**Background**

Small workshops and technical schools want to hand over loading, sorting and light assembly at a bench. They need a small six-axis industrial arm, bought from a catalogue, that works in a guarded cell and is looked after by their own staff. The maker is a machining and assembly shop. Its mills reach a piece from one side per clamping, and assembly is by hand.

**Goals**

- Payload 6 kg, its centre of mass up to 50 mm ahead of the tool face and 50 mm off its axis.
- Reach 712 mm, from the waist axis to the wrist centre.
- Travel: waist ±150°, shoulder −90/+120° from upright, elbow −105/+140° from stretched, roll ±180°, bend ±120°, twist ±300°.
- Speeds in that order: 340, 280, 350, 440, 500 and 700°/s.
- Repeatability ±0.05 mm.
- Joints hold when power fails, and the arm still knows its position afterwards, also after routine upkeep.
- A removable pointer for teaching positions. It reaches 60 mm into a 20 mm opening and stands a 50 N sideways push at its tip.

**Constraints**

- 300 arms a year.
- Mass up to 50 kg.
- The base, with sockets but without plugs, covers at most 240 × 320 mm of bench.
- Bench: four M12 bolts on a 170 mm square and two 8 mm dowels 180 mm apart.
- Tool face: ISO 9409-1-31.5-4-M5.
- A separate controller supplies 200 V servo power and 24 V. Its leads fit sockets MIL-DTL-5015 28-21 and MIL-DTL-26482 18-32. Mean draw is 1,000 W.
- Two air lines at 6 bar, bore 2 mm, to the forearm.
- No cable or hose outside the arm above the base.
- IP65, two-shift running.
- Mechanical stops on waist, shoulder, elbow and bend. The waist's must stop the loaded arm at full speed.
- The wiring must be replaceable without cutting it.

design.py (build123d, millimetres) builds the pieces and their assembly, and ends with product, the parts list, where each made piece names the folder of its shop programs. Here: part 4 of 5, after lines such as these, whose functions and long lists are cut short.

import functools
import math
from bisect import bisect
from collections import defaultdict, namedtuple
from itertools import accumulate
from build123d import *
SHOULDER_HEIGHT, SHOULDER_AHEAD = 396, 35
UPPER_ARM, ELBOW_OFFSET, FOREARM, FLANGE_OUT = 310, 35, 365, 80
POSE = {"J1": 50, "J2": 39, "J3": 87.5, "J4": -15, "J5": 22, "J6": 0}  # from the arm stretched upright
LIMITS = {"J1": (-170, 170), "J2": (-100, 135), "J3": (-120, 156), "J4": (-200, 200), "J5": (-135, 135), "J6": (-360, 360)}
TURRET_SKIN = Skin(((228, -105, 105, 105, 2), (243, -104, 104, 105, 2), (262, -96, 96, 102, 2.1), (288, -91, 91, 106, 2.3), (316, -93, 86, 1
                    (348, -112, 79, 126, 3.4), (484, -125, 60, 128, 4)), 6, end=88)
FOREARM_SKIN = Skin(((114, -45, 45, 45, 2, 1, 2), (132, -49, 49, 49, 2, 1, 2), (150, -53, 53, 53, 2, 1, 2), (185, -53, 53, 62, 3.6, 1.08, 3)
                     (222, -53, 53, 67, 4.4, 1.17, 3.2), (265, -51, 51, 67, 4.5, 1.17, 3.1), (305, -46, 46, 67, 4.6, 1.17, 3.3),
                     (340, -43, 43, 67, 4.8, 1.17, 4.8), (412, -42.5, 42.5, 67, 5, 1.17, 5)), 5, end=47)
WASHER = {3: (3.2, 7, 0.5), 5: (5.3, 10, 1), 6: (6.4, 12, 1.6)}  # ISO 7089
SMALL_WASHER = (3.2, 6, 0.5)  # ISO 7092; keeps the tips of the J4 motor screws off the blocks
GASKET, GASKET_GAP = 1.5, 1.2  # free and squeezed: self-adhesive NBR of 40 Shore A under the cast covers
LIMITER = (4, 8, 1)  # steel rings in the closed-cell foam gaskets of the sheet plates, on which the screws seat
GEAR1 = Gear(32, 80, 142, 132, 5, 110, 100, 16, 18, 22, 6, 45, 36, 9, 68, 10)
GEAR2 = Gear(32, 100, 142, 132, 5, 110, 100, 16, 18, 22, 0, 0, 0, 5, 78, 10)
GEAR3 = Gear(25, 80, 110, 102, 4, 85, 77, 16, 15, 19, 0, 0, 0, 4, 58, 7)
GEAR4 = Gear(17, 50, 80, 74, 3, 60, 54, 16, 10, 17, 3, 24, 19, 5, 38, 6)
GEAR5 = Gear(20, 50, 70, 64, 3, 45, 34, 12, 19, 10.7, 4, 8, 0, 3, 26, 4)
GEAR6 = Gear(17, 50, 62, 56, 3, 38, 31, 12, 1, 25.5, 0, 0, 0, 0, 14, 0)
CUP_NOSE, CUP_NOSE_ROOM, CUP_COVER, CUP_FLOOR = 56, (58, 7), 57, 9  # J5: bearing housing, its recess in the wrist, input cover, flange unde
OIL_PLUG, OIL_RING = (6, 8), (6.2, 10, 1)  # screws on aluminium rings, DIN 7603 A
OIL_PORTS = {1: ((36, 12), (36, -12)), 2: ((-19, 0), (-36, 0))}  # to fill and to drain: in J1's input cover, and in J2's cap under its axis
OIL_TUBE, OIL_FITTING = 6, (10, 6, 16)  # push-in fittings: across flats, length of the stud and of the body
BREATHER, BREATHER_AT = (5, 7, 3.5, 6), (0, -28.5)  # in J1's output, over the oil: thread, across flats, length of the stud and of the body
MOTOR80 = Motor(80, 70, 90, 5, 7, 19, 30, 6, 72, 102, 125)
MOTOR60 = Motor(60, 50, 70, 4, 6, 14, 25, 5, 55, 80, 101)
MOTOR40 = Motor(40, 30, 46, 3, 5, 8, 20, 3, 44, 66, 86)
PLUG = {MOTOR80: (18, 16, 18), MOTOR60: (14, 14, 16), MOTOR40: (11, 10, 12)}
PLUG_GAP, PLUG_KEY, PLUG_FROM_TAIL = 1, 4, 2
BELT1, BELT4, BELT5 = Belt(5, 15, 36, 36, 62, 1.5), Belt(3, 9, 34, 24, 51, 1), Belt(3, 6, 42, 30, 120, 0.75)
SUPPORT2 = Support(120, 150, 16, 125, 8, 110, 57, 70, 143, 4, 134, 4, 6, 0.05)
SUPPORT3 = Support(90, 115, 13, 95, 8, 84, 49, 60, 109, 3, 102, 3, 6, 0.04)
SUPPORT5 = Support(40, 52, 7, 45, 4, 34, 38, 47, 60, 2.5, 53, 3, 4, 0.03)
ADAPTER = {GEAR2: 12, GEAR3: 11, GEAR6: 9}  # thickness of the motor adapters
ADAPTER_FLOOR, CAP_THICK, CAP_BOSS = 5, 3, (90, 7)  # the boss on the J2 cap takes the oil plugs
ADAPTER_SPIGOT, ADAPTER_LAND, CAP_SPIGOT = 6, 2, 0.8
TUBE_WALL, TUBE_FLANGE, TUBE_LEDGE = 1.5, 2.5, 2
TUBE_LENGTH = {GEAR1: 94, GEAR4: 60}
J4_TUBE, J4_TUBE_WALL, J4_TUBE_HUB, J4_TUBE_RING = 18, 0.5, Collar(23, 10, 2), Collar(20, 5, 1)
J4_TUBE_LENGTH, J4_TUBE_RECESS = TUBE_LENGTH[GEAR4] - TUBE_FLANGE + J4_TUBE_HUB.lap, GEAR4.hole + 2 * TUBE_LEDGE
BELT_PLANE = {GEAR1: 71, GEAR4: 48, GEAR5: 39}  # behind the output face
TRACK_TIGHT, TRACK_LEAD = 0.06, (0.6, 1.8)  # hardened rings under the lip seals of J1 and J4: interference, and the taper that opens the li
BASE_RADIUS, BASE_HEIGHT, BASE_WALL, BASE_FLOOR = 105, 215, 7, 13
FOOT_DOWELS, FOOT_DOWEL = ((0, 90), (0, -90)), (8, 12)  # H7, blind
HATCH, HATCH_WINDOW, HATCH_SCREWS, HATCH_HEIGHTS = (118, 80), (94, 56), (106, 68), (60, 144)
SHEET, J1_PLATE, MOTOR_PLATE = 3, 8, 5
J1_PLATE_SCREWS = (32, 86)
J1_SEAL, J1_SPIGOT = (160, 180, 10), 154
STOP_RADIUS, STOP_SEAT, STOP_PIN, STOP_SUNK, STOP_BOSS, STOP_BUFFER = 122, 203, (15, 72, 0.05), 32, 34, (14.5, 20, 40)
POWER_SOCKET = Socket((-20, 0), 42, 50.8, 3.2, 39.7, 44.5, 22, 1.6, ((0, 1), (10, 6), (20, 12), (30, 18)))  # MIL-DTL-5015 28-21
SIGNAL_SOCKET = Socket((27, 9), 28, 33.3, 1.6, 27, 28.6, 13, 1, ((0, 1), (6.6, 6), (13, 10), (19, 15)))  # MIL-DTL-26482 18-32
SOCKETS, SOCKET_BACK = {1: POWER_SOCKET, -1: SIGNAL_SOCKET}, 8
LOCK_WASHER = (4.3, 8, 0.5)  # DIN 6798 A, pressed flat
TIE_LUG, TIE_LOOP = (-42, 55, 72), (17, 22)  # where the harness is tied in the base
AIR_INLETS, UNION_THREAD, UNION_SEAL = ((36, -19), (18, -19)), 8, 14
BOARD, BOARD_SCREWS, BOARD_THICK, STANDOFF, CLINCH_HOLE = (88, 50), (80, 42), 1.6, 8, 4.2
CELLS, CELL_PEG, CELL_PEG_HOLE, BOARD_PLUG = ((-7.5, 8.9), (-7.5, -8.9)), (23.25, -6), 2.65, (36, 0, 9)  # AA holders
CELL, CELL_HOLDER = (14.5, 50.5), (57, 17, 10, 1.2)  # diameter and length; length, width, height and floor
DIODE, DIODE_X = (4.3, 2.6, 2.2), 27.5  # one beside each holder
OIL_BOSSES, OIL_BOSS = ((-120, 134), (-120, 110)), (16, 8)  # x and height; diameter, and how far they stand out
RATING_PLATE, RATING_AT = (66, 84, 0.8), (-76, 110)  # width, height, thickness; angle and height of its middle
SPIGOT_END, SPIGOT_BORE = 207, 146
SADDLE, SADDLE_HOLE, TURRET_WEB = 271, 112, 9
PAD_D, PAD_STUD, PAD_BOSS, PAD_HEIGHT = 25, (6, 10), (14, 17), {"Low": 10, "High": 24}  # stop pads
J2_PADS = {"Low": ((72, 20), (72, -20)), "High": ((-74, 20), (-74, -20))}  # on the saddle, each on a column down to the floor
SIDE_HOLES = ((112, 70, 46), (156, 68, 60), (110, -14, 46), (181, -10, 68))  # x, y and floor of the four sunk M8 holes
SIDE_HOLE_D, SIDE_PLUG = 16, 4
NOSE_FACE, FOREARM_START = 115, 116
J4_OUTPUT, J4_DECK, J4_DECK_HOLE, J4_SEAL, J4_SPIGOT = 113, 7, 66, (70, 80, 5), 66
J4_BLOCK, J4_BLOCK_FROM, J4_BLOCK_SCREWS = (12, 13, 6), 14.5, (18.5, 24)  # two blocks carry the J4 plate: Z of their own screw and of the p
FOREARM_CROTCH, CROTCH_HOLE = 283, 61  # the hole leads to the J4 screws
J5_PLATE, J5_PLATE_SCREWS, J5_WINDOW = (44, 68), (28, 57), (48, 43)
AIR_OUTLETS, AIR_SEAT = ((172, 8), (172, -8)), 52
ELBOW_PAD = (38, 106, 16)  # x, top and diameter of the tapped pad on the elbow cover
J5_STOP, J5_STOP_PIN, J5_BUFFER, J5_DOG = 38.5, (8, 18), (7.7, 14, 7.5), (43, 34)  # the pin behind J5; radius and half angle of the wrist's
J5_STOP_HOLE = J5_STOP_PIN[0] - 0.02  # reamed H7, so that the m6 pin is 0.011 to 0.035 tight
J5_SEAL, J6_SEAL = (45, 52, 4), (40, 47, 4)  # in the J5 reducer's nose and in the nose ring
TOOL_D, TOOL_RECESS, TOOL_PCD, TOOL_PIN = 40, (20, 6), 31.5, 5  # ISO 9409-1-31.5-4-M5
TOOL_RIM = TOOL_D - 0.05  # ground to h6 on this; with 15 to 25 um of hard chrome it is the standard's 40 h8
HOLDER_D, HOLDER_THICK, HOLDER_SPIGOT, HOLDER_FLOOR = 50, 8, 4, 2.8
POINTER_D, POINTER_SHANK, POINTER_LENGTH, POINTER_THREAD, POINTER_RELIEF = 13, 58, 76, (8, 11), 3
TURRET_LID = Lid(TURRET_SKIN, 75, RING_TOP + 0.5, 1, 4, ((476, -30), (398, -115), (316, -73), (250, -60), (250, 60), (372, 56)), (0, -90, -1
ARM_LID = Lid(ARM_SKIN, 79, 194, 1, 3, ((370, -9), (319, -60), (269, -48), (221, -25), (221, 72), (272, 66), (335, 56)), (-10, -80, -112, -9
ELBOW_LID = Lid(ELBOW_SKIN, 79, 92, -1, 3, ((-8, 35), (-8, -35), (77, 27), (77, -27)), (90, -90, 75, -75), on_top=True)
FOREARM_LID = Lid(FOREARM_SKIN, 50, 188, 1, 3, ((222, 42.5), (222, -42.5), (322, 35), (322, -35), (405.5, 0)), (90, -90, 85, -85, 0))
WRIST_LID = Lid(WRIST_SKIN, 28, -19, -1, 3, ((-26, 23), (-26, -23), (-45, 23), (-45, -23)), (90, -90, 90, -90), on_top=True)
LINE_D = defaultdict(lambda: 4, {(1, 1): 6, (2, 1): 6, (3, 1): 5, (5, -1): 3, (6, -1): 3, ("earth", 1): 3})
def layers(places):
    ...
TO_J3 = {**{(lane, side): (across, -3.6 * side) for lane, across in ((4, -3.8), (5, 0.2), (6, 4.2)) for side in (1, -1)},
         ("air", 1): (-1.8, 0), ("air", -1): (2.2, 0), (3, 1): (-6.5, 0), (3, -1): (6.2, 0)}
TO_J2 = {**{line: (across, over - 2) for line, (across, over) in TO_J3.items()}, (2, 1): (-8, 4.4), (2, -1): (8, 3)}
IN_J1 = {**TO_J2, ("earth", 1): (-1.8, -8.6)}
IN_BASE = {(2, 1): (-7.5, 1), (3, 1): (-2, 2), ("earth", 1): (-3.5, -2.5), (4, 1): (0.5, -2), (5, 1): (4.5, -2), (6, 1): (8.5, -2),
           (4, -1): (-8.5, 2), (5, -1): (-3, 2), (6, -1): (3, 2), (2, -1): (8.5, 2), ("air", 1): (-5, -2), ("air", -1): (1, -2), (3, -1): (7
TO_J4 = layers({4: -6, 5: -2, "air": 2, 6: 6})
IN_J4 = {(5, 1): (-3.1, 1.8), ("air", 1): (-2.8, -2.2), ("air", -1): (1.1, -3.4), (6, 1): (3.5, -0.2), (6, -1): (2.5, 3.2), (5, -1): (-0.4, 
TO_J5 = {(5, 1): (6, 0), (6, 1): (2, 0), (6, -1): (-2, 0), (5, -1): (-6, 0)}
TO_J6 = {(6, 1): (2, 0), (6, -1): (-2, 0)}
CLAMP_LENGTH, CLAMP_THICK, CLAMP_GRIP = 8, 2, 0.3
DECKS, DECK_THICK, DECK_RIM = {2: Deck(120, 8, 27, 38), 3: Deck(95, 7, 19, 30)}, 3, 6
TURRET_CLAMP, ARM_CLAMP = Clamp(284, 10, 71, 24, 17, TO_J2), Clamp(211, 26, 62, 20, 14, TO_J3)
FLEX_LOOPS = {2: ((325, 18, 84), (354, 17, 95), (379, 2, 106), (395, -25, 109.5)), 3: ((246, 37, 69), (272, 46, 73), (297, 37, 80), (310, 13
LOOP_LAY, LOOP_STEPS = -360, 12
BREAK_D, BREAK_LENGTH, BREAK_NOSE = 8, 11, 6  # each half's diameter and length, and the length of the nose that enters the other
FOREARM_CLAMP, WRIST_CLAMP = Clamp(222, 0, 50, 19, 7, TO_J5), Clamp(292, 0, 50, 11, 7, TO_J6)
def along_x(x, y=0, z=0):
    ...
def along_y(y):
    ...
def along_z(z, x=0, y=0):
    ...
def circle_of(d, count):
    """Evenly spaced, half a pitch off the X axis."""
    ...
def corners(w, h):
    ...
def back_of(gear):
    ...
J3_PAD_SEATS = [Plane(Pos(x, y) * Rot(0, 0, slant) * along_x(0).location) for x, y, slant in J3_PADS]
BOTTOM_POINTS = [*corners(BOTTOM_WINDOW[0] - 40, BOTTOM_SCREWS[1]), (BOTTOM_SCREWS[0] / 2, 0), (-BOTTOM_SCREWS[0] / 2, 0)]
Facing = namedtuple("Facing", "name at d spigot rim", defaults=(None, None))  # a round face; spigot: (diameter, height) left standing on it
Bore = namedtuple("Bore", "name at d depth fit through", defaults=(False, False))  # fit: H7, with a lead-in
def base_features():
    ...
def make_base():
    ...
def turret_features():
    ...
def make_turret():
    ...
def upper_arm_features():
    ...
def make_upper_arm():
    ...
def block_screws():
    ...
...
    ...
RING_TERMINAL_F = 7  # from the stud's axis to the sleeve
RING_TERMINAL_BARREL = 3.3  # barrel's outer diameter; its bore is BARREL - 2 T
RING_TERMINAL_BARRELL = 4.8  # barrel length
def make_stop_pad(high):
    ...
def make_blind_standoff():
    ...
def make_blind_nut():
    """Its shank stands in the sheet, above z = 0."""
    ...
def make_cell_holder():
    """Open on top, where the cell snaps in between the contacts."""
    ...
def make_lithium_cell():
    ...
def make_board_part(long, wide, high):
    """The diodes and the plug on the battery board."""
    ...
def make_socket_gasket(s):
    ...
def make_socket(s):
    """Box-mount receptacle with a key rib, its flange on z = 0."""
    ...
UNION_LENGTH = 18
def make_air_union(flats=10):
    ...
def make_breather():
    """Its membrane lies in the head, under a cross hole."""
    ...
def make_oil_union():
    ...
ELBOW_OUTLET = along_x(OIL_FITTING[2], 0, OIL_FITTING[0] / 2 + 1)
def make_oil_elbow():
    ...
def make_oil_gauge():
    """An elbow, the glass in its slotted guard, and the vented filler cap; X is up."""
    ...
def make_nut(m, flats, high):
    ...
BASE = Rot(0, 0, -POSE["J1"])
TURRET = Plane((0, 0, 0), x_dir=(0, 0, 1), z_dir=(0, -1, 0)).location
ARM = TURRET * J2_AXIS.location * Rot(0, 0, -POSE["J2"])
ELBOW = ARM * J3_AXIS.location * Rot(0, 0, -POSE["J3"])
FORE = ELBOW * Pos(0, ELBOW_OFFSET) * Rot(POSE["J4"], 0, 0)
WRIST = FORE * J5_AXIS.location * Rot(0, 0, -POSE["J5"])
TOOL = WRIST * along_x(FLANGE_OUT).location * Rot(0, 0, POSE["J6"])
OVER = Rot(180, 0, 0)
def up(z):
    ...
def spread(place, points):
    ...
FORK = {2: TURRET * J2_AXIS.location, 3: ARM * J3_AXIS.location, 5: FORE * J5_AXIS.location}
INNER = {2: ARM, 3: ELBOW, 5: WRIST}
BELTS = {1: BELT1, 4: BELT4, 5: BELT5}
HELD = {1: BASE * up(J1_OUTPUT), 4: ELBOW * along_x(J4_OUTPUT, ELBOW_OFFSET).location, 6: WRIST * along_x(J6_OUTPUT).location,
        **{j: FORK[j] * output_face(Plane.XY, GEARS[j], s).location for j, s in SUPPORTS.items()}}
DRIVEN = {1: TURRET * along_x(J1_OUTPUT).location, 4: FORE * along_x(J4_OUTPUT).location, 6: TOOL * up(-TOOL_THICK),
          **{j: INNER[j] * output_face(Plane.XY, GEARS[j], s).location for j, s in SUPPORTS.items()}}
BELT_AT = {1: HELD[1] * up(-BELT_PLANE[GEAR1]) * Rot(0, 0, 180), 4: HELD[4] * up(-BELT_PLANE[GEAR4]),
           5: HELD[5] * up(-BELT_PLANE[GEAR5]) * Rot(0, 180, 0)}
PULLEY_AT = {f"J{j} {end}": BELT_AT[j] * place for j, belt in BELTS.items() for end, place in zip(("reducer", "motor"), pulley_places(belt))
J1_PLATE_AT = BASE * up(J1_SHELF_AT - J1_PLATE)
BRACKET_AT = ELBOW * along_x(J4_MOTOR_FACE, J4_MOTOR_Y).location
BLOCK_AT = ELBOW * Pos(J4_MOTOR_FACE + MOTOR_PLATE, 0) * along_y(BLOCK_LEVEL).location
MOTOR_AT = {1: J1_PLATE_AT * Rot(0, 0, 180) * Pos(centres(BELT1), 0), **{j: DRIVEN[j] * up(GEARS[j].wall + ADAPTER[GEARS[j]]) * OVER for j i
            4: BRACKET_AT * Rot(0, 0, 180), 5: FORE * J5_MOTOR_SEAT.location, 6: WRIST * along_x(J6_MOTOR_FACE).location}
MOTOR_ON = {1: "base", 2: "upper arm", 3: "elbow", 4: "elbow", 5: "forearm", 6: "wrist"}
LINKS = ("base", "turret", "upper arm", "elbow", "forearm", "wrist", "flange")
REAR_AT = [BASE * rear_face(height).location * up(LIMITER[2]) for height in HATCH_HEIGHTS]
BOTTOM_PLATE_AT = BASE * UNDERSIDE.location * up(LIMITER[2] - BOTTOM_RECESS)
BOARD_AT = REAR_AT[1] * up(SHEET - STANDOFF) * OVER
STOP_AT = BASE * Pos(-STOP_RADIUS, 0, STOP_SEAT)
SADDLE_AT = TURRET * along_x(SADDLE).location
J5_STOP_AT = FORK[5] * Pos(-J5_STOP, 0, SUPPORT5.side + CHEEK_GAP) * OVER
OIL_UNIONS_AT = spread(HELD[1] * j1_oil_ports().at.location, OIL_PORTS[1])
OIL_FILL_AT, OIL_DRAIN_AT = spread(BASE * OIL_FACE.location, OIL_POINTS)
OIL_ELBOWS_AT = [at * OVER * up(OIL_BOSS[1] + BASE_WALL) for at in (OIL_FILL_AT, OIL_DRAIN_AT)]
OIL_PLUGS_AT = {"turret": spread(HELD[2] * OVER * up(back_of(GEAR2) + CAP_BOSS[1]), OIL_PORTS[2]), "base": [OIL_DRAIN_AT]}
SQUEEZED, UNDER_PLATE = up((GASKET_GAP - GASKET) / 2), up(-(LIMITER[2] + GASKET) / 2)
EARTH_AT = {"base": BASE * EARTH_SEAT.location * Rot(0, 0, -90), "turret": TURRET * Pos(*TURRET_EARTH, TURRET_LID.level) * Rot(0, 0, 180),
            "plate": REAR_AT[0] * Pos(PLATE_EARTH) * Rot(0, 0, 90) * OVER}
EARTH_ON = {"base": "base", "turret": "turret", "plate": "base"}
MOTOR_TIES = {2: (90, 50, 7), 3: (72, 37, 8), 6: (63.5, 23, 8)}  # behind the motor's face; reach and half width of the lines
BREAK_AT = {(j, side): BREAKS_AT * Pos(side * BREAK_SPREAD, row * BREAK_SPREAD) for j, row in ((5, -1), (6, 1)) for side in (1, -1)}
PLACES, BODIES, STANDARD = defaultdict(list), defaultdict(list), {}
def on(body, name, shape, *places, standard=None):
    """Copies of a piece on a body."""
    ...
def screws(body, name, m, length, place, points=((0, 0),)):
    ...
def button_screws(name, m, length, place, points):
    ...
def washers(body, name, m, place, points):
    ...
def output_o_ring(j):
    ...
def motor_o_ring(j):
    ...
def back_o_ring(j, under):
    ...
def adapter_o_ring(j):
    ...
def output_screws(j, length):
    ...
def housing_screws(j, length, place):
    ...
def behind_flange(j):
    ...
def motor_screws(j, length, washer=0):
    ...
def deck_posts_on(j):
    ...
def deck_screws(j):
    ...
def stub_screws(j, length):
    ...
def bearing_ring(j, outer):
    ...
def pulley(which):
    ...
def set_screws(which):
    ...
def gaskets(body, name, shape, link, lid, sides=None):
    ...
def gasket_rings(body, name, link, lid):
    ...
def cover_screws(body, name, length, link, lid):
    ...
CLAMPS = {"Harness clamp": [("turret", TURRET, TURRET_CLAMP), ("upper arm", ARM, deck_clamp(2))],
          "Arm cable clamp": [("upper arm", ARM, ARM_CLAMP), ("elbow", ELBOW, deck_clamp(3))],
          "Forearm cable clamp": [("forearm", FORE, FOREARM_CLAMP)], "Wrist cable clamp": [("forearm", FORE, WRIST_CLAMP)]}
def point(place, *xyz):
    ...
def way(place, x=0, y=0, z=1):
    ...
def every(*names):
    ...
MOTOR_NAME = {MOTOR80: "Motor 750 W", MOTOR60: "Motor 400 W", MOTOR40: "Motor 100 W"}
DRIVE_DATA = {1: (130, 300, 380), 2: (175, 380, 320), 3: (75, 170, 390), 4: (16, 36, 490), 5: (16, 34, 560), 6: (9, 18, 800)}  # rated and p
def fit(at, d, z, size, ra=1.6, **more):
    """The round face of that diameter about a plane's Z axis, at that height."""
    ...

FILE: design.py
def tolerances():
    """Each band lies on the size as drawn, which already has its play or interference. Seal lands are ground without lead."""
    links = {"Base": base_features(), "Turret": turret_features(), "Upper arm": upper_arm_features(), "Elbow housing": elbow_features(),
             "Forearm": forearm_features(), "Wrist housing": wrist_features()}
    fine = {name: [*[fit(f.at, f.d, -min(f.depth - 1, 4), "H7", position=0.06) for f in features if isinstance(f, Bore) and f.fit],
                   *[fit(f.at, f.spigot[0], f.spigot[1] / 2, "js7", position=0.06) for f in features if isinstance(f, Facing) and f.spigot]]
            for name, features in links.items()}
    for j, (seal, bore, length) in ((1, J1_TRACK), (4, J4_TRACK)):  # 0.03 to 0.09 tight
        fine[f"J{j} seal track"] = [fit(Plane.XY, seal[0], length / 2, "h9", 0.4, position=0.03), fit(Plane.XY, bore - TRACK_TIGHT, length / 2, "JS6", 0.8)]
    for j, s in SUPPORTS.items():
        land, seat, shoulder, end = stub_levels(s)
        fine[f"J{j} stub"] = [fit(Plane.XY, 2 * seat, (shoulder + end) / 2, "js6", 0.8), fit(Plane.XY, 2 * land, shoulder / 2, "h8", 0.4, position=0.02)]
    for j in (2, 3, 6):  # spigot and motor pilot centre the wave generator
        d, z = (GEAR6.od, ADAPTER[GEAR6] / 2) if j == 6 else (GEARS[j].hole, 1.2 - ADAPTER_SPIGOT)
        fine[f"J{j} motor adapter"] = [fit(Plane.XY, 2 * spigot(d), z, "js7"), fit(Plane.XY, MOTORS[j].pilot, ADAPTER[GEARS[j]] - 2, "H7", position=0.02)]
    fine["Tool flange"] = [fit(Plane.XY, TOOL_RIM, -TOOL_THICK / 2, "h6", 0.4), fit(Plane.XY, TOOL_RECESS[0], -TOOL_RECESS[1] / 2, "H7", position=0.03),
                           fit(along_z(0, TOOL_PCD / 2), TOOL_PIN, -TOOL_THICK / 2, "H7", position=0.06), fit(Plane.XY, 2 * spigot(GEAR6.hole), -TOOL_THICK - 1, "js7")]
    fine["J4 tube flange"] = [fit(Plane.XY, 2 * spigot(J4_TUBE_RECESS), TUBE_FLANGE / 2, "js8")]
    fine["Pointer holder"] = [fit(Plane.XY, 2 * spigot(TOOL_RECESS[0]), -HOLDER_SPIGOT / 2, "js8")]
    fine["Nose ring"] = [fit(Plane.XY, 2 * spigot(GEAR6.od), 1.2, "js8"), fit(Plane.XY, J6_SEAL[1], J6_SEAL[2], "H8")]
    fine["J1 stop pin"] = [fit(Plane.XY, STOP_PIN[0] + STOP_PIN[2], STOP_SUNK / 2, "js7")]
    fine["Base"] += [fit(along_z(STOP_SEAT, -STOP_RADIUS), STOP_PIN[0], -STOP_SUNK / 2, "H7"), *[fit(along_z(0, *p), FOOT_DOWEL[0], FOOT_DOWEL[1] / 2, "H7") for p in FOOT_DOWELS]]
    fine["Forearm"] += [fit(along_z(FOREARM_LID.level, FOREARM - J5_STOP), J5_STOP_HOLE, -4, "H7")]
    return {name: {"general": "ISO 2768-mK", "features": features} for name, features in fine.items()}


def motor_copy(j, part):
    return f"{MOTOR_NAME[MOTORS[j]]} {part}-{sum(MOTORS[k] is MOTORS[j] for k in range(1, j + 1))}"


def motor_unit(j):
    name, _, number = motor_copy(j, "plug").rpartition("-")
    return [motor_copy(j, part) for part in ("housing", "stator", "rotor", "brake", "encoder")] + [f"{name}-{2 * int(number) - k}" for k in (1, 0)]


def kinematics():
    """Six driven hinges; each reducer's input follows its joint, and each belted motor follows that input."""
    joints, couples, drives = [], [], []
    for j, gear in GEARS.items():
        name, axis, (rated, peak, speed) = f"J{j}", way(HELD[j], z=-1 if j in SUPPORTS else 1), DRIVE_DATA[j]
        fast = f"{name} input" if j in BELTS else f"{name} rotor"
        ratio = {1: gear.ratio + 1, 4: gear.ratio + 1, 2: gear.ratio, 3: gear.ratio}.get(j, -gear.ratio)  # by which member is held
        joints += [{"name": name, "type": "hinge", "on": LINKS[j - 1], "moves": LINKS[j], "at": point(HELD[j] if j not in SUPPORTS else INNER[j]), "axis": axis,
                    "range": [limit - POSE[name] for limit in LIMITS[name]]},
                   {"name": f"{name} rotor", "type": "hinge", "on": MOTOR_ON[j], "moves": f"{name} rotor", "at": point(MOTOR_AT[j]), "axis": axis}]
        couples.append({"follows": fast, "drive": name, "ratio": ratio, "between": [f"{name} wave generator-1", f"{name} reducer output-1"], "unit": True})
        if j in BELTS:
            joints.append({"name": fast, "type": "hinge", "on": LINKS[j - 1], "moves": fast, "at": point(HELD[j]), "axis": axis})
            couples.append({"follows": f"{name} rotor", "drive": fast, "between": [f"{name} motor pulley-1", f"{name} reducer pulley-1"], "belt": f"{name} belt-1"})
        drives.append({"joint": name, "by": [motor_copy(j, "stator"), motor_copy(j, "rotor")], "rated": rated, "peak": peak, "speed": speed, "brake": True})
    return {"joints": joints, "couples": couples, "drives": drives}


X, Y, Z = Vector(1, 0, 0), Vector(0, 1, 0), Vector(0, 0, 1)
FRAMES = dict(zip(LINKS, (BASE, TURRET, ARM, ELBOW, FORE, WRIST)))


def level_run(body, at, angle, layout, climb=0):
    """The bundle lies level there, and heads that far round from X."""
    return body, at, X.rotate(Axis.Z, angle) + climb * Z, Y.rotate(Axis.Z, angle), layout


def gripped(body, c):
    return [level_run(body, (c.x + end * CLAMP_LENGTH / 2, c.y, c.seat + c.height / 2), 0, c.layout) for end in (-1, 1)]


def flex_loop(j, clamp):
    """From a clamp in a fork's cheek to the one on the deck of the link that turns in it."""
    body, deck = LINKS[j - 1], deck_clamp(j)
    mouth = Plane(FRAMES[body].inverse() * INNER[j] * Pos(gripped(LINKS[j], deck)[0][1]))
    middle = Edge.make_spline([gripped(body, clamp)[1][1], *FLEX_LOOPS[j], mouth.origin], [X, mouth.x_dir])
    laid_up = []
    for t in (k / LOOP_STEPS for k in range(1, LOOP_STEPS)):
        lay, twist = LOOP_LAY * t * t * (3 - 2 * t), math.radians(LOOP_LAY) * 6 * t * (1 - t) / middle.length
        laid_up.append((body, middle @ t, middle % t, Z.cross(middle % t).rotate(Axis((0, 0, 0), middle % t), lay), clamp.layout, twist))
    return [*gripped(body, clamp), *laid_up, *gripped(LINKS[j], deck)]


# The harness's way: body, middle of the bundle, heading, across, layout[, twist]. A line leaves it where the layouts no longer have it.
HARNESS = [("base", (0, 0, 130), Z, -X, IN_J1), ("turret", (219, 0, 0), X, Y, IN_J1), ("turret", (246, 2, 28), Z, Y, IN_J1), ("turret", (248, 6, 53), Z + 0.15 * X, Y, TO_J2),
           *flex_loop(2, TURRET_CLAMP),
           ("upper arm", (49.5, 0, 88), -Z, Y, TO_J3), ("upper arm", (44.4, 0, 60), -Z, Y, TO_J3), ("upper arm", (46, 0, 36), -Z, Y, TO_J3),
           level_run("upper arm", (68, 2, 13), 12, TO_J3), level_run("upper arm", (126, 20, 36), 8, TO_J3, 0.8), level_run("upper arm", (190, 26, 65.5), 0, TO_J3),
           *flex_loop(3, ARM_CLAMP),
           ("elbow", (36.5, 0, 69), -Z, Y, TO_J4), ("elbow", (33, 0, 42), -Z, Y, TO_J4),
           ("elbow", (34.5, 1, 25), -Z + 0.1 * Y, Y + 0.1 * Z, TO_J4), ("elbow", (35, 19, 3), Y - 0.3 * Z + 0.1 * X, Z + 0.3 * Y, TO_J4),
           ("elbow", (53, 35, 0), X, Z, IN_J4), ("forearm", (116, 0, 0), X, Z, IN_J4), ("forearm", (162, -5, 12), X + 0.7 * Z, Z - 0.7 * X, layers({5: -2, 6: 2})),
           level_run("forearm", (196, 0, 41.5), 0, TO_J5, 0.85), *gripped("forearm", FOREARM_CLAMP)]
# Beyond the in-line connectors, with the flex loop of J5
WRIST_LOOM = [*gripped("forearm", WRIST_CLAMP), level_run("forearm", (326, 13, 56), 10, TO_J6), level_run("forearm", (352, 7, 56), -30, TO_J6), ("wrist", (0, 0, 40), -Z, Y, TO_J6)]
# From there to the plugs: place and heading in the motor's link
LAST_BENDS = {**{(2, side): [((49, -14 * side, 95), -Z - 0.1 * side * Y)] for side in (1, -1)},
              **{(3, side): [((36, -10.5 * side, 72), -Z - 0.1 * side * Y)] for side in (1, -1)},
              **{(5, side): [((275, 17 * side, 42), side * Y - 0.5 * Z), ((264.5, 28 * side, 34), -X - 0.6 * Z), ((254, 15 * side, 28), -side * Y - 0.1 * Z)] for side in (1, -1)},
              (4, 1): [((17, 37, -6), -X)], (4, -1): [((17, 41, -1), -X + 0.2 * Z)],
              (6, 1): [((-9, 9.5, 24), -0.7 * X + 0.55 * Y - 0.45 * Z), ((-29, 20.2, 6.5), -X + 0.1 * Y - 0.3 * Z)],
              (6, -1): [((-9, 5, 23), -0.6 * X + 0.7 * Y - 0.3 * Z), ((-16, 18, 12), -0.3 * X + 0.5 * Y - 0.8 * Z), ((-29, 21, -3.5), -X - 0.4 * Z)]}
POWER_PLUG_SIDE = {1: -1, 2: 1, 3: 1, 4: 1, 5: -1, 6: 1}


def station(body, link, at, heading):
    return [body, point(link, *at), way(link, *heading)]


def trunk(line, loom=HARNESS):
    out = []
    for body, at, heading, across, layout, *twist in loom:
        if line in layout:
            off = across.normalized() * layout[line][0] + heading.cross(across).normalized() * layout[line][1]
            out.append(station(body, FRAMES[body], Vector(at) + off, heading + heading.cross(off) * sum(twist)))
    return out


def past_j1_motor(line, side):
    """Tied to a lug on that side of the motor, and in a slack bow from there to the J1 axis."""
    across, over = IN_BASE[line]
    bow = station("base", BASE, (-across, side * 26 - over, 94 + across / 2), 0.1 * X - side * Y + 0.7 * Z)
    return [*[station("base", BASE, (x, side * 47.5 - over, TIE_LUG[2] + across), X) for x in (-96, TIE_LUG[0])], bow]


def at_socket(side, aside, lift):
    x, y = SOCKETS[side].at
    return station("base", REAR_AT[0], (x - aside, y + lift, SHEET + GASKET_GAP - SOCKET_BACK), -Z)


def at_plug(j, side):
    """The plugs of J1 to J3 have their outlets on top, those of J4 and J6 slant forward, those of J5 point aside."""
    (high, wide, long), way_round = PLUG[MOTORS[j]], POWER_PLUG_SIDE[j] * side
    slant = (high - PLUG_KEY / 2, 0, long - PLUG_KEY / 2), -0.6 * X - Z
    corner = (high - 1, way_round * (wide / 2 - 3.5), long - PLUG_KEY + 1), -X
    outlet = {1: ((high, 0, long / 2), -X), 2: corner, 3: corner, 4: slant, 5: ((high / 2, way_round * wide / 2, long / 2), -way_round * Y), 6: slant}[j]
    return station(MOTOR_ON[j], MOTOR_AT[j] * plug_seat(MOTORS[j], way_round), *outlet)


def motor_cables(j, side):
    """From the socket in the base to the motor's plug; in two lengths where an in-line connector parts it."""
    line = j, side
    if j == 1:
        start = [at_socket(side, -8 * side, 4), station("base", BASE, (-124, 10 * side, 40.5), -Z)]
    else:
        across, over = IN_BASE[line]
        start = [at_socket(side, 3 * side - over, across * (1 if side > 0 else 0.7)), *past_j1_motor(line, side), *trunk(line)]
    end = [*trunk(line, WRIST_LOOM), *[station(MOTOR_ON[j], FRAMES[MOTOR_ON[j]], *bend) for bend in LAST_BENDS.get(line, ())], at_plug(j, side)]
    lengths = [start + end]
    if line in BREAK_AT:
        into, out = (station("forearm", BREAK_AT[line], (0, 0, z), Z) for z in (-BREAK_LENGTH, BREAK_LENGTH))
        lengths = [[*start, into], [out, *end]]
    return [{"d": LINE_D[line], "finish": "orange plastic" if side > 0 else "grey plastic", "through": through} for through in lengths]


def air_tube(side):
    line, inlet, (x, z) = ("air", side), AIR_INLETS[side > 0], AIR_OUTLETS[side > 0]
    through = [station("base", REAR_AT[0], (*inlet, SHEET + GASKET_GAP - UNION_LENGTH), -Z), *past_j1_motor(line, -1),
               *trunk(line), station("forearm", FORE, (x, AIR_SEAT - UNION_LENGTH, z), Y)]
    return {"d": LINE_D[line], "finish": "blue plastic", "through": through}


def oil_tube(k):
    """From a port under the J1 reducer, round the motor's way out, to its boss."""
    bends = [(((48, 14, 121), Y + 0.2 * X), ((0, 77, 124), -X), ((-62, 61, 128), -X - 0.2 * Y + 0.2 * Z)),
             (((32, 40, 111), Y - 0.3 * X - 0.3 * Z), ((-8, 68, 110), -X), ((-70, 57, 110), -X))]
    return {"d": OIL_TUBE, "finish": "white plastic",
            "through": [station("base", OIL_UNIONS_AT[k], (0, 0, OIL_FITTING[2]), Z), *[station("base", BASE, *bend) for bend in bends[k]],
                        station("base", OIL_ELBOWS_AT[k], ELBOW_OUTLET.origin, -X)]}


def earth_leads():
    """Each from a contact of its own in the power socket, to base, connector plate and turret; the other links have theirs in their motor's cable."""
    line, barrel = ("earth", 1), (RING_TERMINAL_F + RING_TERMINAL_BARRELL - 0.8, 0, LOCK_WASHER[2] + RING_TERMINAL_BARREL / 2)
    ends = {where: [station(EARTH_ON[where], at, Vector(barrel) + out * X, -X) for out in (6, 0)] for where, at in EARTH_AT.items()}
    ways = ([at_socket(1, 2, 16), station("base", BASE, (-120, 28, 104), Z + 0.4 * Y), *ends["base"]],
            [at_socket(1, -3, 16), station("base", BASE, (-128, 4, 77), -Y), station("base", BASE, (-138, -6, 79), -X), *ends["plate"]],
            [at_socket(1, 10, 0), *past_j1_motor(line, 1), *trunk(line), station("turret", TURRET, (258, -32, 56), Z - 0.9 * Y + 0.3 * X), *ends["turret"]])
    return [{"d": LINE_D[line], "finish": "green plastic", "through": through} for through in ways]


def battery_lead():
    return {"d": 3, "finish": "red plastic", "through": [station("base", BOARD_AT, BOARD_PLUG, Z), station("base", BASE, (-114, -30, 110), -Z),
                                                        [*at_socket(-1, 3, 9)[:2], way(BASE, -1, 0, 0)]]}


def put(names, travel=60, sense=1, along=None):
    """A step of the order; copies come in along their own Z unless another way is given."""
    copies = every(names) if isinstance(names, str) else list(names)
    name, _, number = copies[0].rpartition("-")
    return {"put": copies, "from": along or way(PLACES[name][int(number) - 1], z=sense), "travel": travel}


def singly(name, travel=30):
    return [put([copy], travel) for copy in every(name)]


def aside(name, first, steps, along, travel):
    return [{"group": name, "steps": [{"put": first}, *steps]}, {"put": [f"@{name}"], "from": along, "travel": travel}]


def reducer_unit(j):
    return every(f"J{j} reducer housing", f"J{j} reducer output", f"J{j} wave generator")


def cable_tube_steps(j):
    """J4's tube is bonded square into its flange in a jig, and gets its ring once it has passed the reducer."""
    if j == 1:
        return [put("J1 cable tube", 110)]
    return [*aside("J4 tube", every("J4 tube flange"), [put("J4 cable tube", 30, -1)], way(HELD[4]), 110), put("J4 tube ring", 30)]


def hollow_reducer_steps(j, *fittings):
    return [*aside(f"J{j} reducer", reducer_unit(j), [*fittings, put(f"J{j} reducer pulley", sense=-1), *singly(f"J{j} reducer pulley set screw", 70),
                                                      *cable_tube_steps(j), put(f"J{j} output O-ring")], way(HELD[j]), 150),
            put(f"J{j} housing screw"), put(f"J{j} lip seal")]


def oil_plug_steps(j):
    return [put([copy for copy in every(name) if copy in BODIES[LINKS[j - 1]]]) for name in ("Oil plug ring", "Oil plug") if j in OIL_PORTS]

def oil_elbow_steps():
    """They come in through the battery hatch."""
    return [{"put": [copy], "path": [point(BASE, *move) for move in ((0, -44, 0), (0, 0, HATCH_HEIGHTS[1] - z), (-60, 0, 0))]}
            for copy, (_, z) in zip(every("Oil elbow"), OIL_BOSSES)]


def onto_reducer(j, link):
    return aside(link.lower(), every(link), [put(f"J{j} seal track", sense=-1)], way(HELD[j]), 60)


def belted_motor(j, mount, along, *more):
    under_heads = [put("J4 motor washer", 130)] if j == 4 else []
    return aside(f"J{j} motor", motor_unit(j), [put(f"J{j} motor {mount}"), *under_heads, put(f"J{j} motor screw", 130), put(f"J{j} motor pulley"),
                                                *singly(f"J{j} motor pulley set screw"), *more], along, 200)


def belt_step(j):
    """The slack belt is slipped over the pulley that has two flanges; the open one then slides into it."""
    return {"put": every(f"J{j} belt"), "in_place": "threaded"}


def slot_screws(j, mount):
    return [put(f"J{j} {mount} washer", 150), put(f"J{j} {mount} screw", 200)]


def into_fork(j, link, along):
    steps = [put(every(f"J{j} support bearing outer ring", f"J{j} support bearing inner ring")), put(f"J{j} lip seal")]
    return aside(link.lower(), every(link), steps, along, 260)


def coaxial_drive_steps(j):
    return [*aside(f"J{j} reducer", reducer_unit(j), [put(f"J{j} output O-ring"), put(f"J{j} cap O-ring", sense=-1)], way(HELD[j], z=-1), 100),
            *aside(f"J{j} adapter", every(f"J{j} motor adapter"), [put(f"J{j} adapter O-ring", sense=-1)], way(HELD[j]), 170),
            put(f"J{j} output screw", 180), put(f"J{j} motor O-ring", 180, -1), put(motor_unit(j), 180, -1), put(f"J{j} motor screw", 160), put(f"J{j} deck post", 160),
            put(f"J{j} shaft screw", 80), put(f"J{j} reducer cap"), put(f"J{j} housing screw"), *oil_plug_steps(j), put(f"J{j} stub", 90), put(f"J{j} stub screw"),
            put(f"J{j} cable deck"), put(f"J{j} deck screw")]


def cover_steps(link, covers, seals=None):
    steps, bolts, rings = [], every(f"{link} cover screw"), every(f"{link} gasket ring")
    share = len(bolts) // len(covers)
    for k, (lid, seal) in enumerate(zip(every(*covers), every(*seals or [f"{link} gasket"]))):
        mine = slice(k * share, (k + 1) * share)
        bolting = put(bolts[mine], 80)
        steps += [put([seal], 80, along=bolting["from"]), put(rings[mine], 80), put([lid], 80, along=bolting["from"]), bolting]
    return steps


def earth_steps(k):
    return [put([f"Earth lock washer-{k}"]), put([f"Earth terminal-{k}", f"Earth terminal sleeve-{k}"])]


def order():
    return [{"put": ["Base-1"]}, put("Rating plate", along=way(BASE * Rot(0, 0, RATING_AT[0]), 1, 0, 0)),
            *oil_elbow_steps(), *oil_plug_steps(1), put("Oil gauge ring"), put("Oil gauge"),
            *hollow_reducer_steps(1, put("Oil union"), put("J1 breather")), belt_step(1), *belted_motor(1, "plate", [0, 0, -1]), *slot_screws(1, "plate"),
            put("J1 stop pin"), put("J1 stop buffer"), *onto_reducer(1, "Turret"), put("J1 output screw", 300), put("Saddle cap", 220),
            put(every("Low stop pad")[:2] + every("High stop pad"), 220),
            *into_fork(2, "Upper arm", way(ARM, 1, 0, 0)), *coaxial_drive_steps(2), put(["Low stop pad-3"], 220), put(["Low stop pad-4"]),
            *into_fork(3, "Elbow housing", way(ARM, 1, 0, 0)), *coaxial_drive_steps(3),
            *belted_motor(4, "bracket", way(ELBOW, 0, 1, 0), put("J4 bracket block", along=way(HELD[4])), *slot_screws(4, "bracket")), belt_step(4),
            put("J4 block screw"), *hollow_reducer_steps(4),
            *onto_reducer(4, "Forearm"), put("J4 output screw", 320), put("Fork cap", 150), put("Air outlet"), put("J5 stop pin", sense=-1), put("J5 stop buffer", 20),
            *into_fork(5, "Wrist housing", way(FORE, 1, 0, 0)),
            *aside("J5 reducer", reducer_unit(5), [put("J5 reducer lip seal"), put("J5 output O-ring"), put("J5 reducer pulley"), *singly("J5 reducer pulley set screw")],
                   way(HELD[5], z=-1), 60),
            put("J5 housing screw"), put("J5 output screw", 110), put("J5 stub"), put("J5 stub screw"),
            *belted_motor(5, "plate", way(MOTOR_AT[5])), *slot_screws(5, "plate"), belt_step(5),
            *aside("J6 motor", motor_unit(6), [put("J6 motor O-ring"), put("J6 motor adapter", sense=-1), put("J6 motor screw", 100)], way(HELD[6]), 140),
            *aside("J6 reducer", reducer_unit(6), [put("J6 adapter O-ring", sense=-1), put("J6 output O-ring")], way(HELD[6]), 60), put("J6 shaft screw"),
            *aside("nose ring", every("Nose ring"), [put("J6 lip seal", sense=-1)], way(HELD[6]), 60), put("J6 housing screw"),
            *aside("tool flange", every("Tool flange"), [put("Tool pin")], way(TOOL), 60), put("J6 output screw"),  # the pin is pressed in on the bench
            *[put(unit) for name in CLAMPS for unit in zip(every(name), every(f"{name} insert"))], *singly("Clamp screw", 60), *singly("Deck clamp screw", 60),
            *[put([f"{kind} socket-{k}", f"{kind} plug-{k}"], along=way(FORE)) for k in (1, 2) for kind in ("In-line", "In-line encoder")],
            {"put": every("Harness tie", "Connector tie", *[f"J{j} motor tie" for j in MOTOR_TIES]), "in_place": "tied"},
            *earth_steps(1), *earth_steps(2), *singly("Earth screw", 60), put("Earth bolt washer"), put("Earth bolt"), put("Hatch gasket"), put("Hatch gasket ring", sense=-1),
            *aside("connector plate", ["Connector plate-1"],
                   [put("Socket nut", sense=-1), put("Earth stud", sense=-1), *earth_steps(3), put("Earth nut"), put(every("Socket gasket", "Power socket gasket")),
                    put("Air inlet seal"), put(every("Power socket", "Signal socket", "Air inlet")), put("Socket screw"), put("Power socket screw"),
                    put("Air inlet nut", sense=-1)], way(REAR_AT[0]), 60), put("Connector plate screw"),
            *aside("battery hatch", ["Battery hatch-1"], [put("Board standoff", sense=-1),
                    *aside("battery board", every("Battery board"), [put("Cell holder"), put("Diode"), put("Battery plug"), put("Lithium cell", along=way(BOARD_AT))],
                           way(BOARD_AT), 60), put("Board screw")], way(REAR_AT[1]), 60),
            put("Battery hatch screw"), put("Bottom gasket"), put("Bottom gasket ring", sense=-1), put("Bottom plate"), put("Bottom plate screw"),
            *singly("Zero hole plug"),
            *cover_steps("Turret", ["Turret cover right", "Turret cover left"]), *cover_steps("Upper arm", ["Upper arm cover right", "Upper arm cover left"]),
            *cover_steps("Elbow", ["Elbow cover"]), *cover_steps("Forearm", ["Forearm cover", "Forearm belt cover"], ["Forearm gasket", "Forearm belt gasket"]),
            *cover_steps("Wrist", ["Wrist cover"]), put("Pad plug screw"), put("Side plug"),
            put("Pointer holder"), put("Holder screw"), put("Pointer")]


def touching(ahead, left, height, tilt=90):
    """Joint values that set the pointer's tip on a point, the pointer tilt degrees below level."""
    tool, lean = FLANGE_OUT + HOLDER_THICK + POINTER_LENGTH, math.radians(tilt)
    r, z = math.hypot(ahead, left) - tool * math.cos(lean) - SHOULDER_AHEAD, height + tool * math.sin(lean) - SHOULDER_HEIGHT
    far, fore = math.hypot(r, z), math.hypot(FOREARM, ELBOW_OFFSET)
    j2 = math.degrees(math.atan2(r, z) - math.acos((UPPER_ARM ** 2 + far ** 2 - fore ** 2) / (2 * UPPER_ARM * far)))
    j3 = math.degrees(math.acos((far ** 2 - UPPER_ARM ** 2 - fore ** 2) / (2 * UPPER_ARM * fore)) + math.atan2(ELBOW_OFFSET, FOREARM))
    angles = {"J1": POSE["J1"] + math.degrees(math.atan2(left, ahead)), "J2": j2, "J3": j3, "J4": 0, "J5": 90 + tilt - j2 - j3, "J6": 0}
    return {name: round(angle - POSE[name], 1) for name, angle in angles.items()}


if __name__ == "__main__":
    assembly = Compound(children=[
        *on("base", "Base", make_base(), BASE),  # Base
        *on("base", "Rating plate", make_rating_plate(), BASE * Rot(0, 0, RATING_AT[0] - math.degrees(RATING_PLATE[0] / 2 / BASE_RADIUS)) * up(RATING_AT[1])),  # Rating plate
        *on("base", "Bottom gasket", make_bottom_gasket(), BOTTOM_PLATE_AT * UNDER_PLATE),  # Bottom gasket
        *on("base", "Bottom gasket ring", make_sleeve(*LIMITER), *spread(BOTTOM_PLATE_AT * OVER, BOTTOM_POINTS)),  # Bottom gasket ring
        *on("base", "Bottom plate", make_bottom_plate(), BOTTOM_PLATE_AT),  # Bottom plate
        *button_screws("Bottom plate screw", 4, 10, BOTTOM_PLATE_AT * up(SHEET), BOTTOM_POINTS),  # Bottom plate screw
        *on("base", "Hatch gasket", make_hatch_gasket(), *[at * UNDER_PLATE for at in REAR_AT]),  # Hatch gasket
        *on("base", "Hatch gasket ring", make_sleeve(*LIMITER), *[place for at in REAR_AT for place in spread(at * OVER, corners(*HATCH_SCREWS))]),  # Hatch gasket ring
        *on("base", "Connector plate", make_connector_plate(), REAR_AT[0]),  # Connector plate
        *screws("base", "Connector plate screw", 4, 10, REAR_AT[0] * up(SHEET), corners(*HATCH_SCREWS)),  # Connector plate screw
        *on("base", "Signal socket", make_socket(SIGNAL_SOCKET), REAR_AT[0] * Pos(*SIGNAL_SOCKET.at, SHEET + GASKET_GAP)),  # Signal socket
        *on("base", "Power socket", make_socket(POWER_SOCKET), REAR_AT[0] * Pos(*POWER_SOCKET.at, SHEET + GASKET_GAP)),  # Power socket
        *on("base", "Socket gasket", make_socket_gasket(SIGNAL_SOCKET), REAR_AT[0] * Pos(*SIGNAL_SOCKET.at, SHEET) * SQUEEZED),  # Socket gasket
        *on("base", "Power socket gasket", make_socket_gasket(POWER_SOCKET), REAR_AT[0] * Pos(*POWER_SOCKET.at, SHEET) * SQUEEZED),  # Power socket gasket
        *on("base", "Socket nut", make_blind_nut(), *spread(REAR_AT[0], SOCKET_POINTS)),  # Socket nut
        *button_screws("Socket screw", 3, 8, REAR_AT[0] * up(SHEET + GASKET_GAP + SIGNAL_SOCKET.thick), socket_screws(SIGNAL_SOCKET)),  # Socket screw
        *button_screws("Power socket screw", 3, 10, REAR_AT[0] * up(SHEET + GASKET_GAP + POWER_SOCKET.thick), socket_screws(POWER_SOCKET)),  # Power socket screw
        *on("base", "Air inlet seal", make_sleeve(UNION_THREAD, UNION_SEAL, GASKET), *spread(REAR_AT[0] * up(SHEET) * SQUEEZED, AIR_INLETS)),  # Air inlet seal
        *on("base", "Air inlet", make_air_union(UNION_SEAL), *spread(REAR_AT[0] * up(SHEET + GASKET_GAP), AIR_INLETS)),  # Air inlet
        *on("base", "Air inlet nut", make_nut(UNION_THREAD, 13, 4), *spread(REAR_AT[0] * up(-4), AIR_INLETS), standard={"bought": "ISO4035 M8"}),  # Air inlet nut
        *on("base", "Battery hatch", make_battery_hatch(), REAR_AT[1]),  # Battery hatch
        *screws("base", "Battery hatch screw", 4, 10, REAR_AT[1] * up(SHEET), corners(*HATCH_SCREWS)),  # Battery hatch screw
        *on("base", "Board standoff", make_blind_standoff(), *spread(BOARD_AT * up(-STANDOFF), corners(*BOARD_SCREWS))),  # Board standoff
        *on("base", "Battery board", make_battery_board(), BOARD_AT),  # Battery board
        *on("base", "Cell holder", make_cell_holder(), *spread(BOARD_AT * up(BOARD_THICK), CELLS)),  # Cell holder
        *on("base", "Lithium cell", make_lithium_cell(), *[at * along_x(-CELL[1] / 2, 0, CELL_HOLDER[3] + CELL[0] / 2).location
                                                           for at in spread(BOARD_AT * up(BOARD_THICK), CELLS)]),  # Lithium cell
        *on("base", "Diode", make_board_part(*DIODE), *spread(BOARD_AT * up(BOARD_THICK), [(DIODE_X, y) for _, y in CELLS])),  # Diode
        *on("base", "Battery plug", make_board_part(6, 8, BOARD_PLUG[2] - BOARD_THICK), BOARD_AT * Pos(*BOARD_PLUG[:2], BOARD_THICK)),  # Battery plug
        *screws("base", "Board screw", 3, 6, BOARD_AT * up(BOARD_THICK), corners(*BOARD_SCREWS)),  # Board screw
        *on("base", "J1 stop buffer", make_sleeve(*STOP_BUFFER), STOP_AT),  # J1 stop buffer
        *on("base", "J1 stop pin", make_j1_stop_pin(), STOP_AT * up(-STOP_SUNK)),  # J1 stop pin
        *on("base", "J1 reducer housing", make_hat_housing(GEAR1), HELD[1]),  # J1 reducer housing
        *on("turret", "J1 reducer output", make_hat_output(GEAR1), DRIVEN[1]),  # J1 reducer output
        *on("J1 input", "J1 wave generator", make_hollow_wave_generator(GEAR1, BELT1), HELD[1]),  # J1 wave generator
        *housing_screws(1, 40, up(-GEAR1.proud)),  # J1 housing screw
        *output_o_ring(1),  # J1 output O-ring
        *output_screws(1, 20),  # J1 output screw
        *on("turret", "J1 cable tube", make_j1_cable_tube(), DRIVEN[1]),  # J1 cable tube
        *on("base", "J1 lip seal", make_lip_seal(*J1_SEAL), BASE * up(BASE_HEIGHT - J1_SEAL[2])),  # J1 lip seal
        *on("turret", "J1 seal track", make_j1_seal_track(), TURRET * along_x(SPIGOT_END).location),  # J1 seal track
        *[copy for body, places in OIL_PLUGS_AT.items() for copy in on(body, "Oil plug ring", make_sleeve(*OIL_RING), *places)],  # Oil plug ring
        *[copy for body, places in OIL_PLUGS_AT.items() for at in places for copy in screws(body, "Oil plug", *OIL_PLUG, at * up(OIL_RING[2]))],  # Oil plug
        *on("base", "Oil gauge ring", make_sleeve(*OIL_RING), OIL_FILL_AT),  # Oil gauge ring
        *on("base", "Oil gauge", make_oil_gauge(), OIL_FILL_AT * up(OIL_RING[2]) * Rot(0, 0, -90)),  # Oil gauge
        *on("base", "Oil union", make_oil_union(), *OIL_UNIONS_AT),  # Oil union
        *on("base", "Oil elbow", make_oil_elbow(), *OIL_ELBOWS_AT),  # Oil elbow
        *on("turret", "J1 breather", make_breather(), DRIVEN[1] * Pos(*BREATHER_AT, -TUBE_FLANGE)),  # J1 breather
        *pulley("J1 reducer"),  # J1 reducer pulley
        *set_screws("J1 reducer"),  # J1 reducer pulley set screw
        *pulley("J1 motor"),  # J1 motor pulley
        *set_screws("J1 motor"),  # J1 motor pulley set screw
        *on("base", "J1 belt", make_belt(BELT1), BELT_AT[1]),  # J1 belt
        *on("base", "J1 motor plate", make_j1_motor_plate(), J1_PLATE_AT),  # J1 motor plate
        *washers("base", "J1 plate washer", 5, J1_PLATE_AT * OVER, corners(*J1_PLATE_SCREWS)),  # J1 plate washer
        *screws("base", "J1 plate screw", 5, 20, J1_PLATE_AT * OVER * up(WASHER[5][2]), corners(*J1_PLATE_SCREWS)),  # J1 plate screw
        *motor_screws(1, 14),  # J1 motor screw
        *on("turret", "Turret", make_turret(), TURRET),  # Turret
        *on("turret", "Low stop pad", make_stop_pad(PAD_HEIGHT["Low"]), *spread(SADDLE_AT, J2_PADS["Low"])),  # Low stop pad
        *on("upper arm", "Low stop pad", make_stop_pad(PAD_HEIGHT["Low"]), *[ARM * seat.location for seat in J3_PAD_SEATS]),  # Low stop pad
        *on("turret", "High stop pad", make_stop_pad(PAD_HEIGHT["High"]), *spread(SADDLE_AT, J2_PADS["High"])),  # High stop pad
        *on("turret", "Saddle cap", make_cap(SADDLE_HOLE, TURRET_SKIN.wall, 2), SADDLE_AT),  # Saddle cap
        *gaskets("turret", "Turret gasket", make_turret_gasket(), TURRET, TURRET_LID),  # Turret gasket
        *gasket_rings("turret", "Turret gasket ring", TURRET, TURRET_LID),  # Turret gasket ring
        *on("turret", "Turret cover right", make_turret_cover_right(), TURRET),  # Turret cover right
        *on("turret", "Turret cover left", make_turret_cover_left(), TURRET),  # Turret cover left
        *cover_screws("turret", "Turret cover screw", 12, TURRET, TURRET_LID),  # Turret cover screw
        *on("turret", "J2 reducer housing", make_hat_housing(GEAR2), HELD[2]),  # J2 reducer housing
        *on("upper arm", "J2 reducer output", make_hat_output(GEAR2), DRIVEN[2]),  # J2 reducer output
        *on("J2 rotor", "J2 wave generator", make_keyed_wave_generator(GEAR2, MOTOR80), DRIVEN[2]),  # J2 wave generator
        *screws("J2 rotor", "J2 shaft screw", 5, 16, DRIVEN[2] * up(tooth_zone(GEAR2)[1] + 1) * OVER),  # J2 shaft screw
        *back_o_ring(2, "cap"),  # J2 cap O-ring
        *on("turret", "J2 reducer cap", make_j2_reducer_cap(), HELD[2] * OVER * up(back_of(GEAR2))),  # J2 reducer cap
        *housing_screws(2, 35, OVER * up(back_of(GEAR2) + CAP_THICK)),  # J2 housing screw
        *output_o_ring(2),  # J2 output O-ring
        *on("upper arm", "J2 motor adapter", make_j2_motor_adapter(), DRIVEN[2] * up(GEAR2.wall)),  # J2 motor adapter
        *adapter_o_ring(2),  # J2 adapter O-ring
        *output_screws(2, 25),  # J2 output screw
        *motor_screws(2, 16),  # J2 motor screw
        *motor_o_ring(2),  # J2 motor O-ring
        *deck_posts_on(2),  # J2 deck post
        *on(LINKS[2], "J2 cable deck", make_j2_cable_deck(), behind_flange(2) * up(DECKS[2].post)),  # J2 cable deck
        *deck_screws(2),  # J2 deck screw
        *bearing_ring(2, True),  # J2 support bearing outer ring
        *bearing_ring(2, False),  # J2 support bearing inner ring
        *on("upper arm", "J2 lip seal", make_lip_seal(SUPPORT2.land, SUPPORT2.od, SUPPORT2.seal), ARM * up(SUPPORT2.side - SUPPORT2.seal)),  # J2 lip seal
        *on("turret", "J2 stub", make_j2_stub(), FORK[2] * up(SUPPORT2.seat)),  # J2 stub
        *stub_screws(2, 12),  # J2 stub screw
        *on("upper arm", "Upper arm", make_upper_arm(), ARM),  # Upper arm
        *on("upper arm", "Side plug", make_side_plug(), *[ARM * Pos(x, y, floor + SIDE_PLUG) for x, y, floor in SIDE_HOLES[:3]]),  # Side plug
        *gaskets("upper arm", "Upper arm gasket", make_upper_arm_gasket(), ARM, ARM_LID),  # Upper arm gasket
        *gasket_rings("upper arm", "Upper arm gasket ring", ARM, ARM_LID),  # Upper arm gasket ring
        *on("upper arm", "Upper arm cover right", make_upper_arm_cover_right(), ARM),  # Upper arm cover right
        *on("upper arm", "Upper arm cover left", make_upper_arm_cover_left(), ARM),  # Upper arm cover left
        *cover_screws("upper arm", "Upper arm cover screw", 10, ARM, ARM_LID),  # Upper arm cover screw
        *on("upper arm", "J3 reducer housing", make_hat_housing(GEAR3), HELD[3]),  # J3 reducer housing
        *on("elbow", "J3 reducer output", make_hat_output(GEAR3), DRIVEN[3]),  # J3 reducer output
        *on("J3 rotor", "J3 wave generator", make_keyed_wave_generator(GEAR3, MOTOR60), DRIVEN[3]),  # J3 wave generator
        *screws("J3 rotor", "J3 shaft screw", 5, 16, DRIVEN[3] * up(tooth_zone(GEAR3)[1] + 1) * OVER),  # J3 shaft screw
        *back_o_ring(3, "cap"),  # J3 cap O-ring
        *on("upper arm", "J3 reducer cap", make_j3_reducer_cap(), HELD[3] * OVER * up(back_of(GEAR3))),  # J3 reducer cap
        *housing_screws(3, 30, OVER * up(back_of(GEAR3) + CAP_THICK)),  # J3 housing screw
        *output_o_ring(3),  # J3 output O-ring
        *on("elbow", "J3 motor adapter", make_j3_motor_adapter(), DRIVEN[3] * up(GEAR3.wall)),  # J3 motor adapter
        *adapter_o_ring(3),  # J3 adapter O-ring
        *output_screws(3, 20),  # J3 output screw
        *motor_screws(3, 16),  # J3 motor screw
        *motor_o_ring(3),  # J3 motor O-ring
        *deck_posts_on(3),  # J3 deck post
        *on(LINKS[3], "J3 cable deck", make_j3_cable_deck(), behind_flange(3) * up(DECKS[3].post)),  # J3 cable deck
        *deck_screws(3),  # J3 deck screw
        *bearing_ring(3, True),  # J3 support bearing outer ring
        *bearing_ring(3, False),  # J3 support bearing inner ring
        *on("elbow", "J3 lip seal", make_lip_seal(SUPPORT3.land, SUPPORT3.od, SUPPORT3.seal), ELBOW * up(SUPPORT3.side - SUPPORT3.seal)),  # J3 lip seal
        *on("upper arm", "J3 stub", make_j3_stub(), FORK[3] * up(SUPPORT3.seat)),  # J3 stub
        *stub_screws(3, 10),  # J3 stub screw
        *on("elbow", "Elbow housing", make_elbow_housing(), ELBOW),  # Elbow housing
        *gaskets("elbow", "Elbow gasket", make_elbow_gasket(), ELBOW, ELBOW_LID),  # Elbow gasket
        *gasket_rings("elbow", "Elbow gasket ring", ELBOW, ELBOW_LID),  # Elbow gasket ring
        *on("elbow", "Elbow cover", make_elbow_cover(), ELBOW),  # Elbow cover
        *cover_screws("elbow", "Elbow cover screw", 10, ELBOW, ELBOW_LID),  # Elbow cover screw
        *on("elbow", "Pad plug screw", make_set_screw(4, 6), ELBOW * Pos(ELBOW_PAD[0], 0) * along_y(ELBOW_PAD[1]).location, standard={"bought": "ISO4026 M4x6 with thread lock"}),  # Pad plug screw
        *on("elbow", "J4 reducer housing", make_hat_housing(GEAR4), HELD[4]),  # J4 reducer housing
        *on("forearm", "J4 reducer output", make_hat_output(GEAR4), DRIVEN[4]),  # J4 reducer output
        *on("J4 input", "J4 wave generator", make_hollow_wave_generator(GEAR4, BELT4), HELD[4]),  # J4 wave generator
        *housing_screws(4, 30, up(-GEAR4.proud)),  # J4 housing screw
        *output_o_ring(4),  # J4 output O-ring
        *output_screws(4, 12),  # J4 output screw
        *on("forearm", "J4 cable tube", make_j4_cable_tube(), DRIVEN[4] * up(-TUBE_LENGTH[GEAR4])),  # J4 cable tube
        *on("forearm", "J4 tube flange", make_j4_tube_flange(), DRIVEN[4] * up(-TUBE_FLANGE)),  # J4 tube flange
        *on("forearm", "J4 tube ring", make_j4_tube_ring(), DRIVEN[4] * up(J4_TUBE_RING.lap - TUBE_LENGTH[GEAR4]) * OVER),  # J4 tube ring
        *on("elbow", "J4 lip seal", make_lip_seal(*J4_SEAL), HELD[4] * up(NOSE_FACE - J4_OUTPUT - J4_SEAL[2])),  # J4 lip seal
        *on("forearm", "J4 seal track", make_j4_seal_track(), DRIVEN[4] * up(-GEAR4.rim)),  # J4 seal track
        *pulley("J4 reducer"),  # J4 reducer pulley
        *set_screws("J4 reducer"),  # J4 reducer pulley set screw
        *pulley("J4 motor"),  # J4 motor pulley
        *set_screws("J4 motor"),  # J4 motor pulley set screw
        *on("elbow", "J4 belt", make_belt(BELT4), BELT_AT[4]),  # J4 belt
        *on("elbow", "J4 motor bracket", make_j4_motor_bracket(), BRACKET_AT),  # J4 motor bracket
        *washers("elbow", "J4 bracket washer", 3, BRACKET_AT * OVER, BRACKET_SCREWS),  # J4 bracket washer
        *screws("elbow", "J4 bracket screw", 3, 16, BRACKET_AT * OVER * up(WASHER[3][2]), BRACKET_SCREWS),  # J4 bracket screw
        *on("elbow", "J4 bracket block", make_j4_bracket_block(), BLOCK_AT, BLOCK_AT * OVER),  # J4 bracket block
        *screws("elbow", "J4 block screw", 4, 14, ELBOW * along_y(ELBOW_LID.level + J4_BLOCK[2]).location, block_screws()),  # J4 block screw
        *on("elbow", "J4 motor washer", make_sleeve(*SMALL_WASHER), *spread(behind_flange(4), circle_of(MOTOR40.pcd, 4))),  # J4 motor washer
        *motor_screws(4, 10, SMALL_WASHER[2]),  # J4 motor screw
        *on("forearm", "Forearm", make_forearm(), FORE),  # Forearm
        *on("forearm", "Fork cap", make_cap(CROTCH_HOLE, FOREARM_SKIN.wall, 1.5), FORE * along_x(FOREARM_CROTCH).location),  # Fork cap
        *on("forearm", "Air outlet", make_air_union(), *spread(FORE * along_y(AIR_SEAT).location, AIR_OUTLETS)),  # Air outlet
        *gaskets("forearm", "Forearm gasket", make_forearm_gasket(), FORE, FOREARM_LID, [1]),  # Forearm gasket
        *gaskets("forearm", "Forearm belt gasket", make_forearm_belt_gasket(), FORE, FOREARM_LID, [-1]),  # Forearm belt gasket
        *gasket_rings("forearm", "Forearm gasket ring", FORE, FOREARM_LID),  # Forearm gasket ring
        *on("forearm", "Forearm cover", make_forearm_cover(), FORE),  # Forearm cover
        *on("forearm", "Forearm belt cover", make_forearm_belt_cover(), FORE),  # Forearm belt cover
        *cover_screws("forearm", "Forearm cover screw", 10, FORE, FOREARM_LID),  # Forearm cover screw
        *on("forearm", "J5 reducer housing", make_cup_housing(GEAR5), HELD[5]),  # J5 reducer housing
        *on("wrist", "J5 reducer output", make_cup_output(GEAR5), DRIVEN[5]),  # J5 reducer output
        *on("J5 input", "J5 wave generator", make_cup_wave_generator(GEAR5), PULLEY_AT["J5 reducer"] * OVER * up(BELT_PLANE[GEAR5])),  # J5 wave generator
        *housing_screws(5, 16, OVER * up(GEAR5.proud + CUP_FLOOR)),  # J5 housing screw
        *on("forearm", "J5 reducer lip seal", make_lip_seal(*J5_SEAL), HELD[5] * up(cup_levels(GEAR5)[0] - J5_SEAL[2])),  # J5 reducer lip seal
        *output_o_ring(5),  # J5 output O-ring
        *output_screws(5, 10),  # J5 output screw
        *pulley("J5 reducer"),  # J5 reducer pulley
        *set_screws("J5 reducer"),  # J5 reducer pulley set screw
        *pulley("J5 motor"),  # J5 motor pulley
        *set_screws("J5 motor"),  # J5 motor pulley set screw
        *on("forearm", "J5 belt", make_belt(BELT5), BELT_AT[5]),  # J5 belt
        *on("forearm", "J5 motor plate", make_j5_motor_plate(), MOTOR_AT[5]),  # J5 motor plate
        *washers("forearm", "J5 plate washer", 3, MOTOR_AT[5] * up(MOTOR_PLATE), corners(*J5_PLATE_SCREWS)),  # J5 plate washer
        *screws("forearm", "J5 plate screw", 3, 12, MOTOR_AT[5] * up(MOTOR_PLATE + WASHER[3][2]), corners(*J5_PLATE_SCREWS)),  # J5 plate screw
        *motor_screws(5, 10),  # J5 motor screw
        *bearing_ring(5, True),  # J5 support bearing outer ring
        *bearing_ring(5, False),  # J5 support bearing inner ring
        *on("forearm", "J5 stub", make_j5_stub(), FORK[5] * up(SUPPORT5.seat)),  # J5 stub
        *on("wrist", "J5 lip seal", make_lip_seal(SUPPORT5.land, SUPPORT5.od, SUPPORT5.seal), WRIST * up(SUPPORT5.side - SUPPORT5.seal)),  # J5 lip seal

        *on("forearm", "J5 stop pin", make_j5_stop_pin(), J5_STOP_AT * up(J5_BUFFER[2] - J5_STOP_PIN[1])),  # J5 stop pin
        *on("forearm", "J5 stop buffer", make_sleeve(*J5_BUFFER), J5_STOP_AT),  # J5 stop buffer
        *stub_screws(5, 8),  # J5 stub screw
        *on("wrist", "Wrist housing", make_wrist_housing(), WRIST),  # Wrist housing
        *gaskets("wrist", "Wrist gasket", make_wrist_gasket(), WRIST, WRIST_LID),  # Wrist gasket
        *gasket_rings("wrist", "Wrist gasket ring", WRIST, WRIST_LID),  # Wrist gasket ring
        *on("wrist", "Wrist cover", make_wrist_cover(), WRIST),  # Wrist cover
        *cover_screws("wrist", "Wrist cover screw", 10, WRIST, WRIST_LID),  # Wrist cover screw
        *motor_o_ring(6),  # J6 motor O-ring
        *back_o_ring(6, "adapter"),  # J6 adapter O-ring
        *output_o_ring(6),  # J6 output O-ring
        *on("wrist", "J6 motor adapter", make_j6_motor_adapter(), MOTOR_AT[6] * up(ADAPTER[GEAR6]) * OVER),  # J6 motor adapter
        *motor_screws(6, 10),  # J6 motor screw
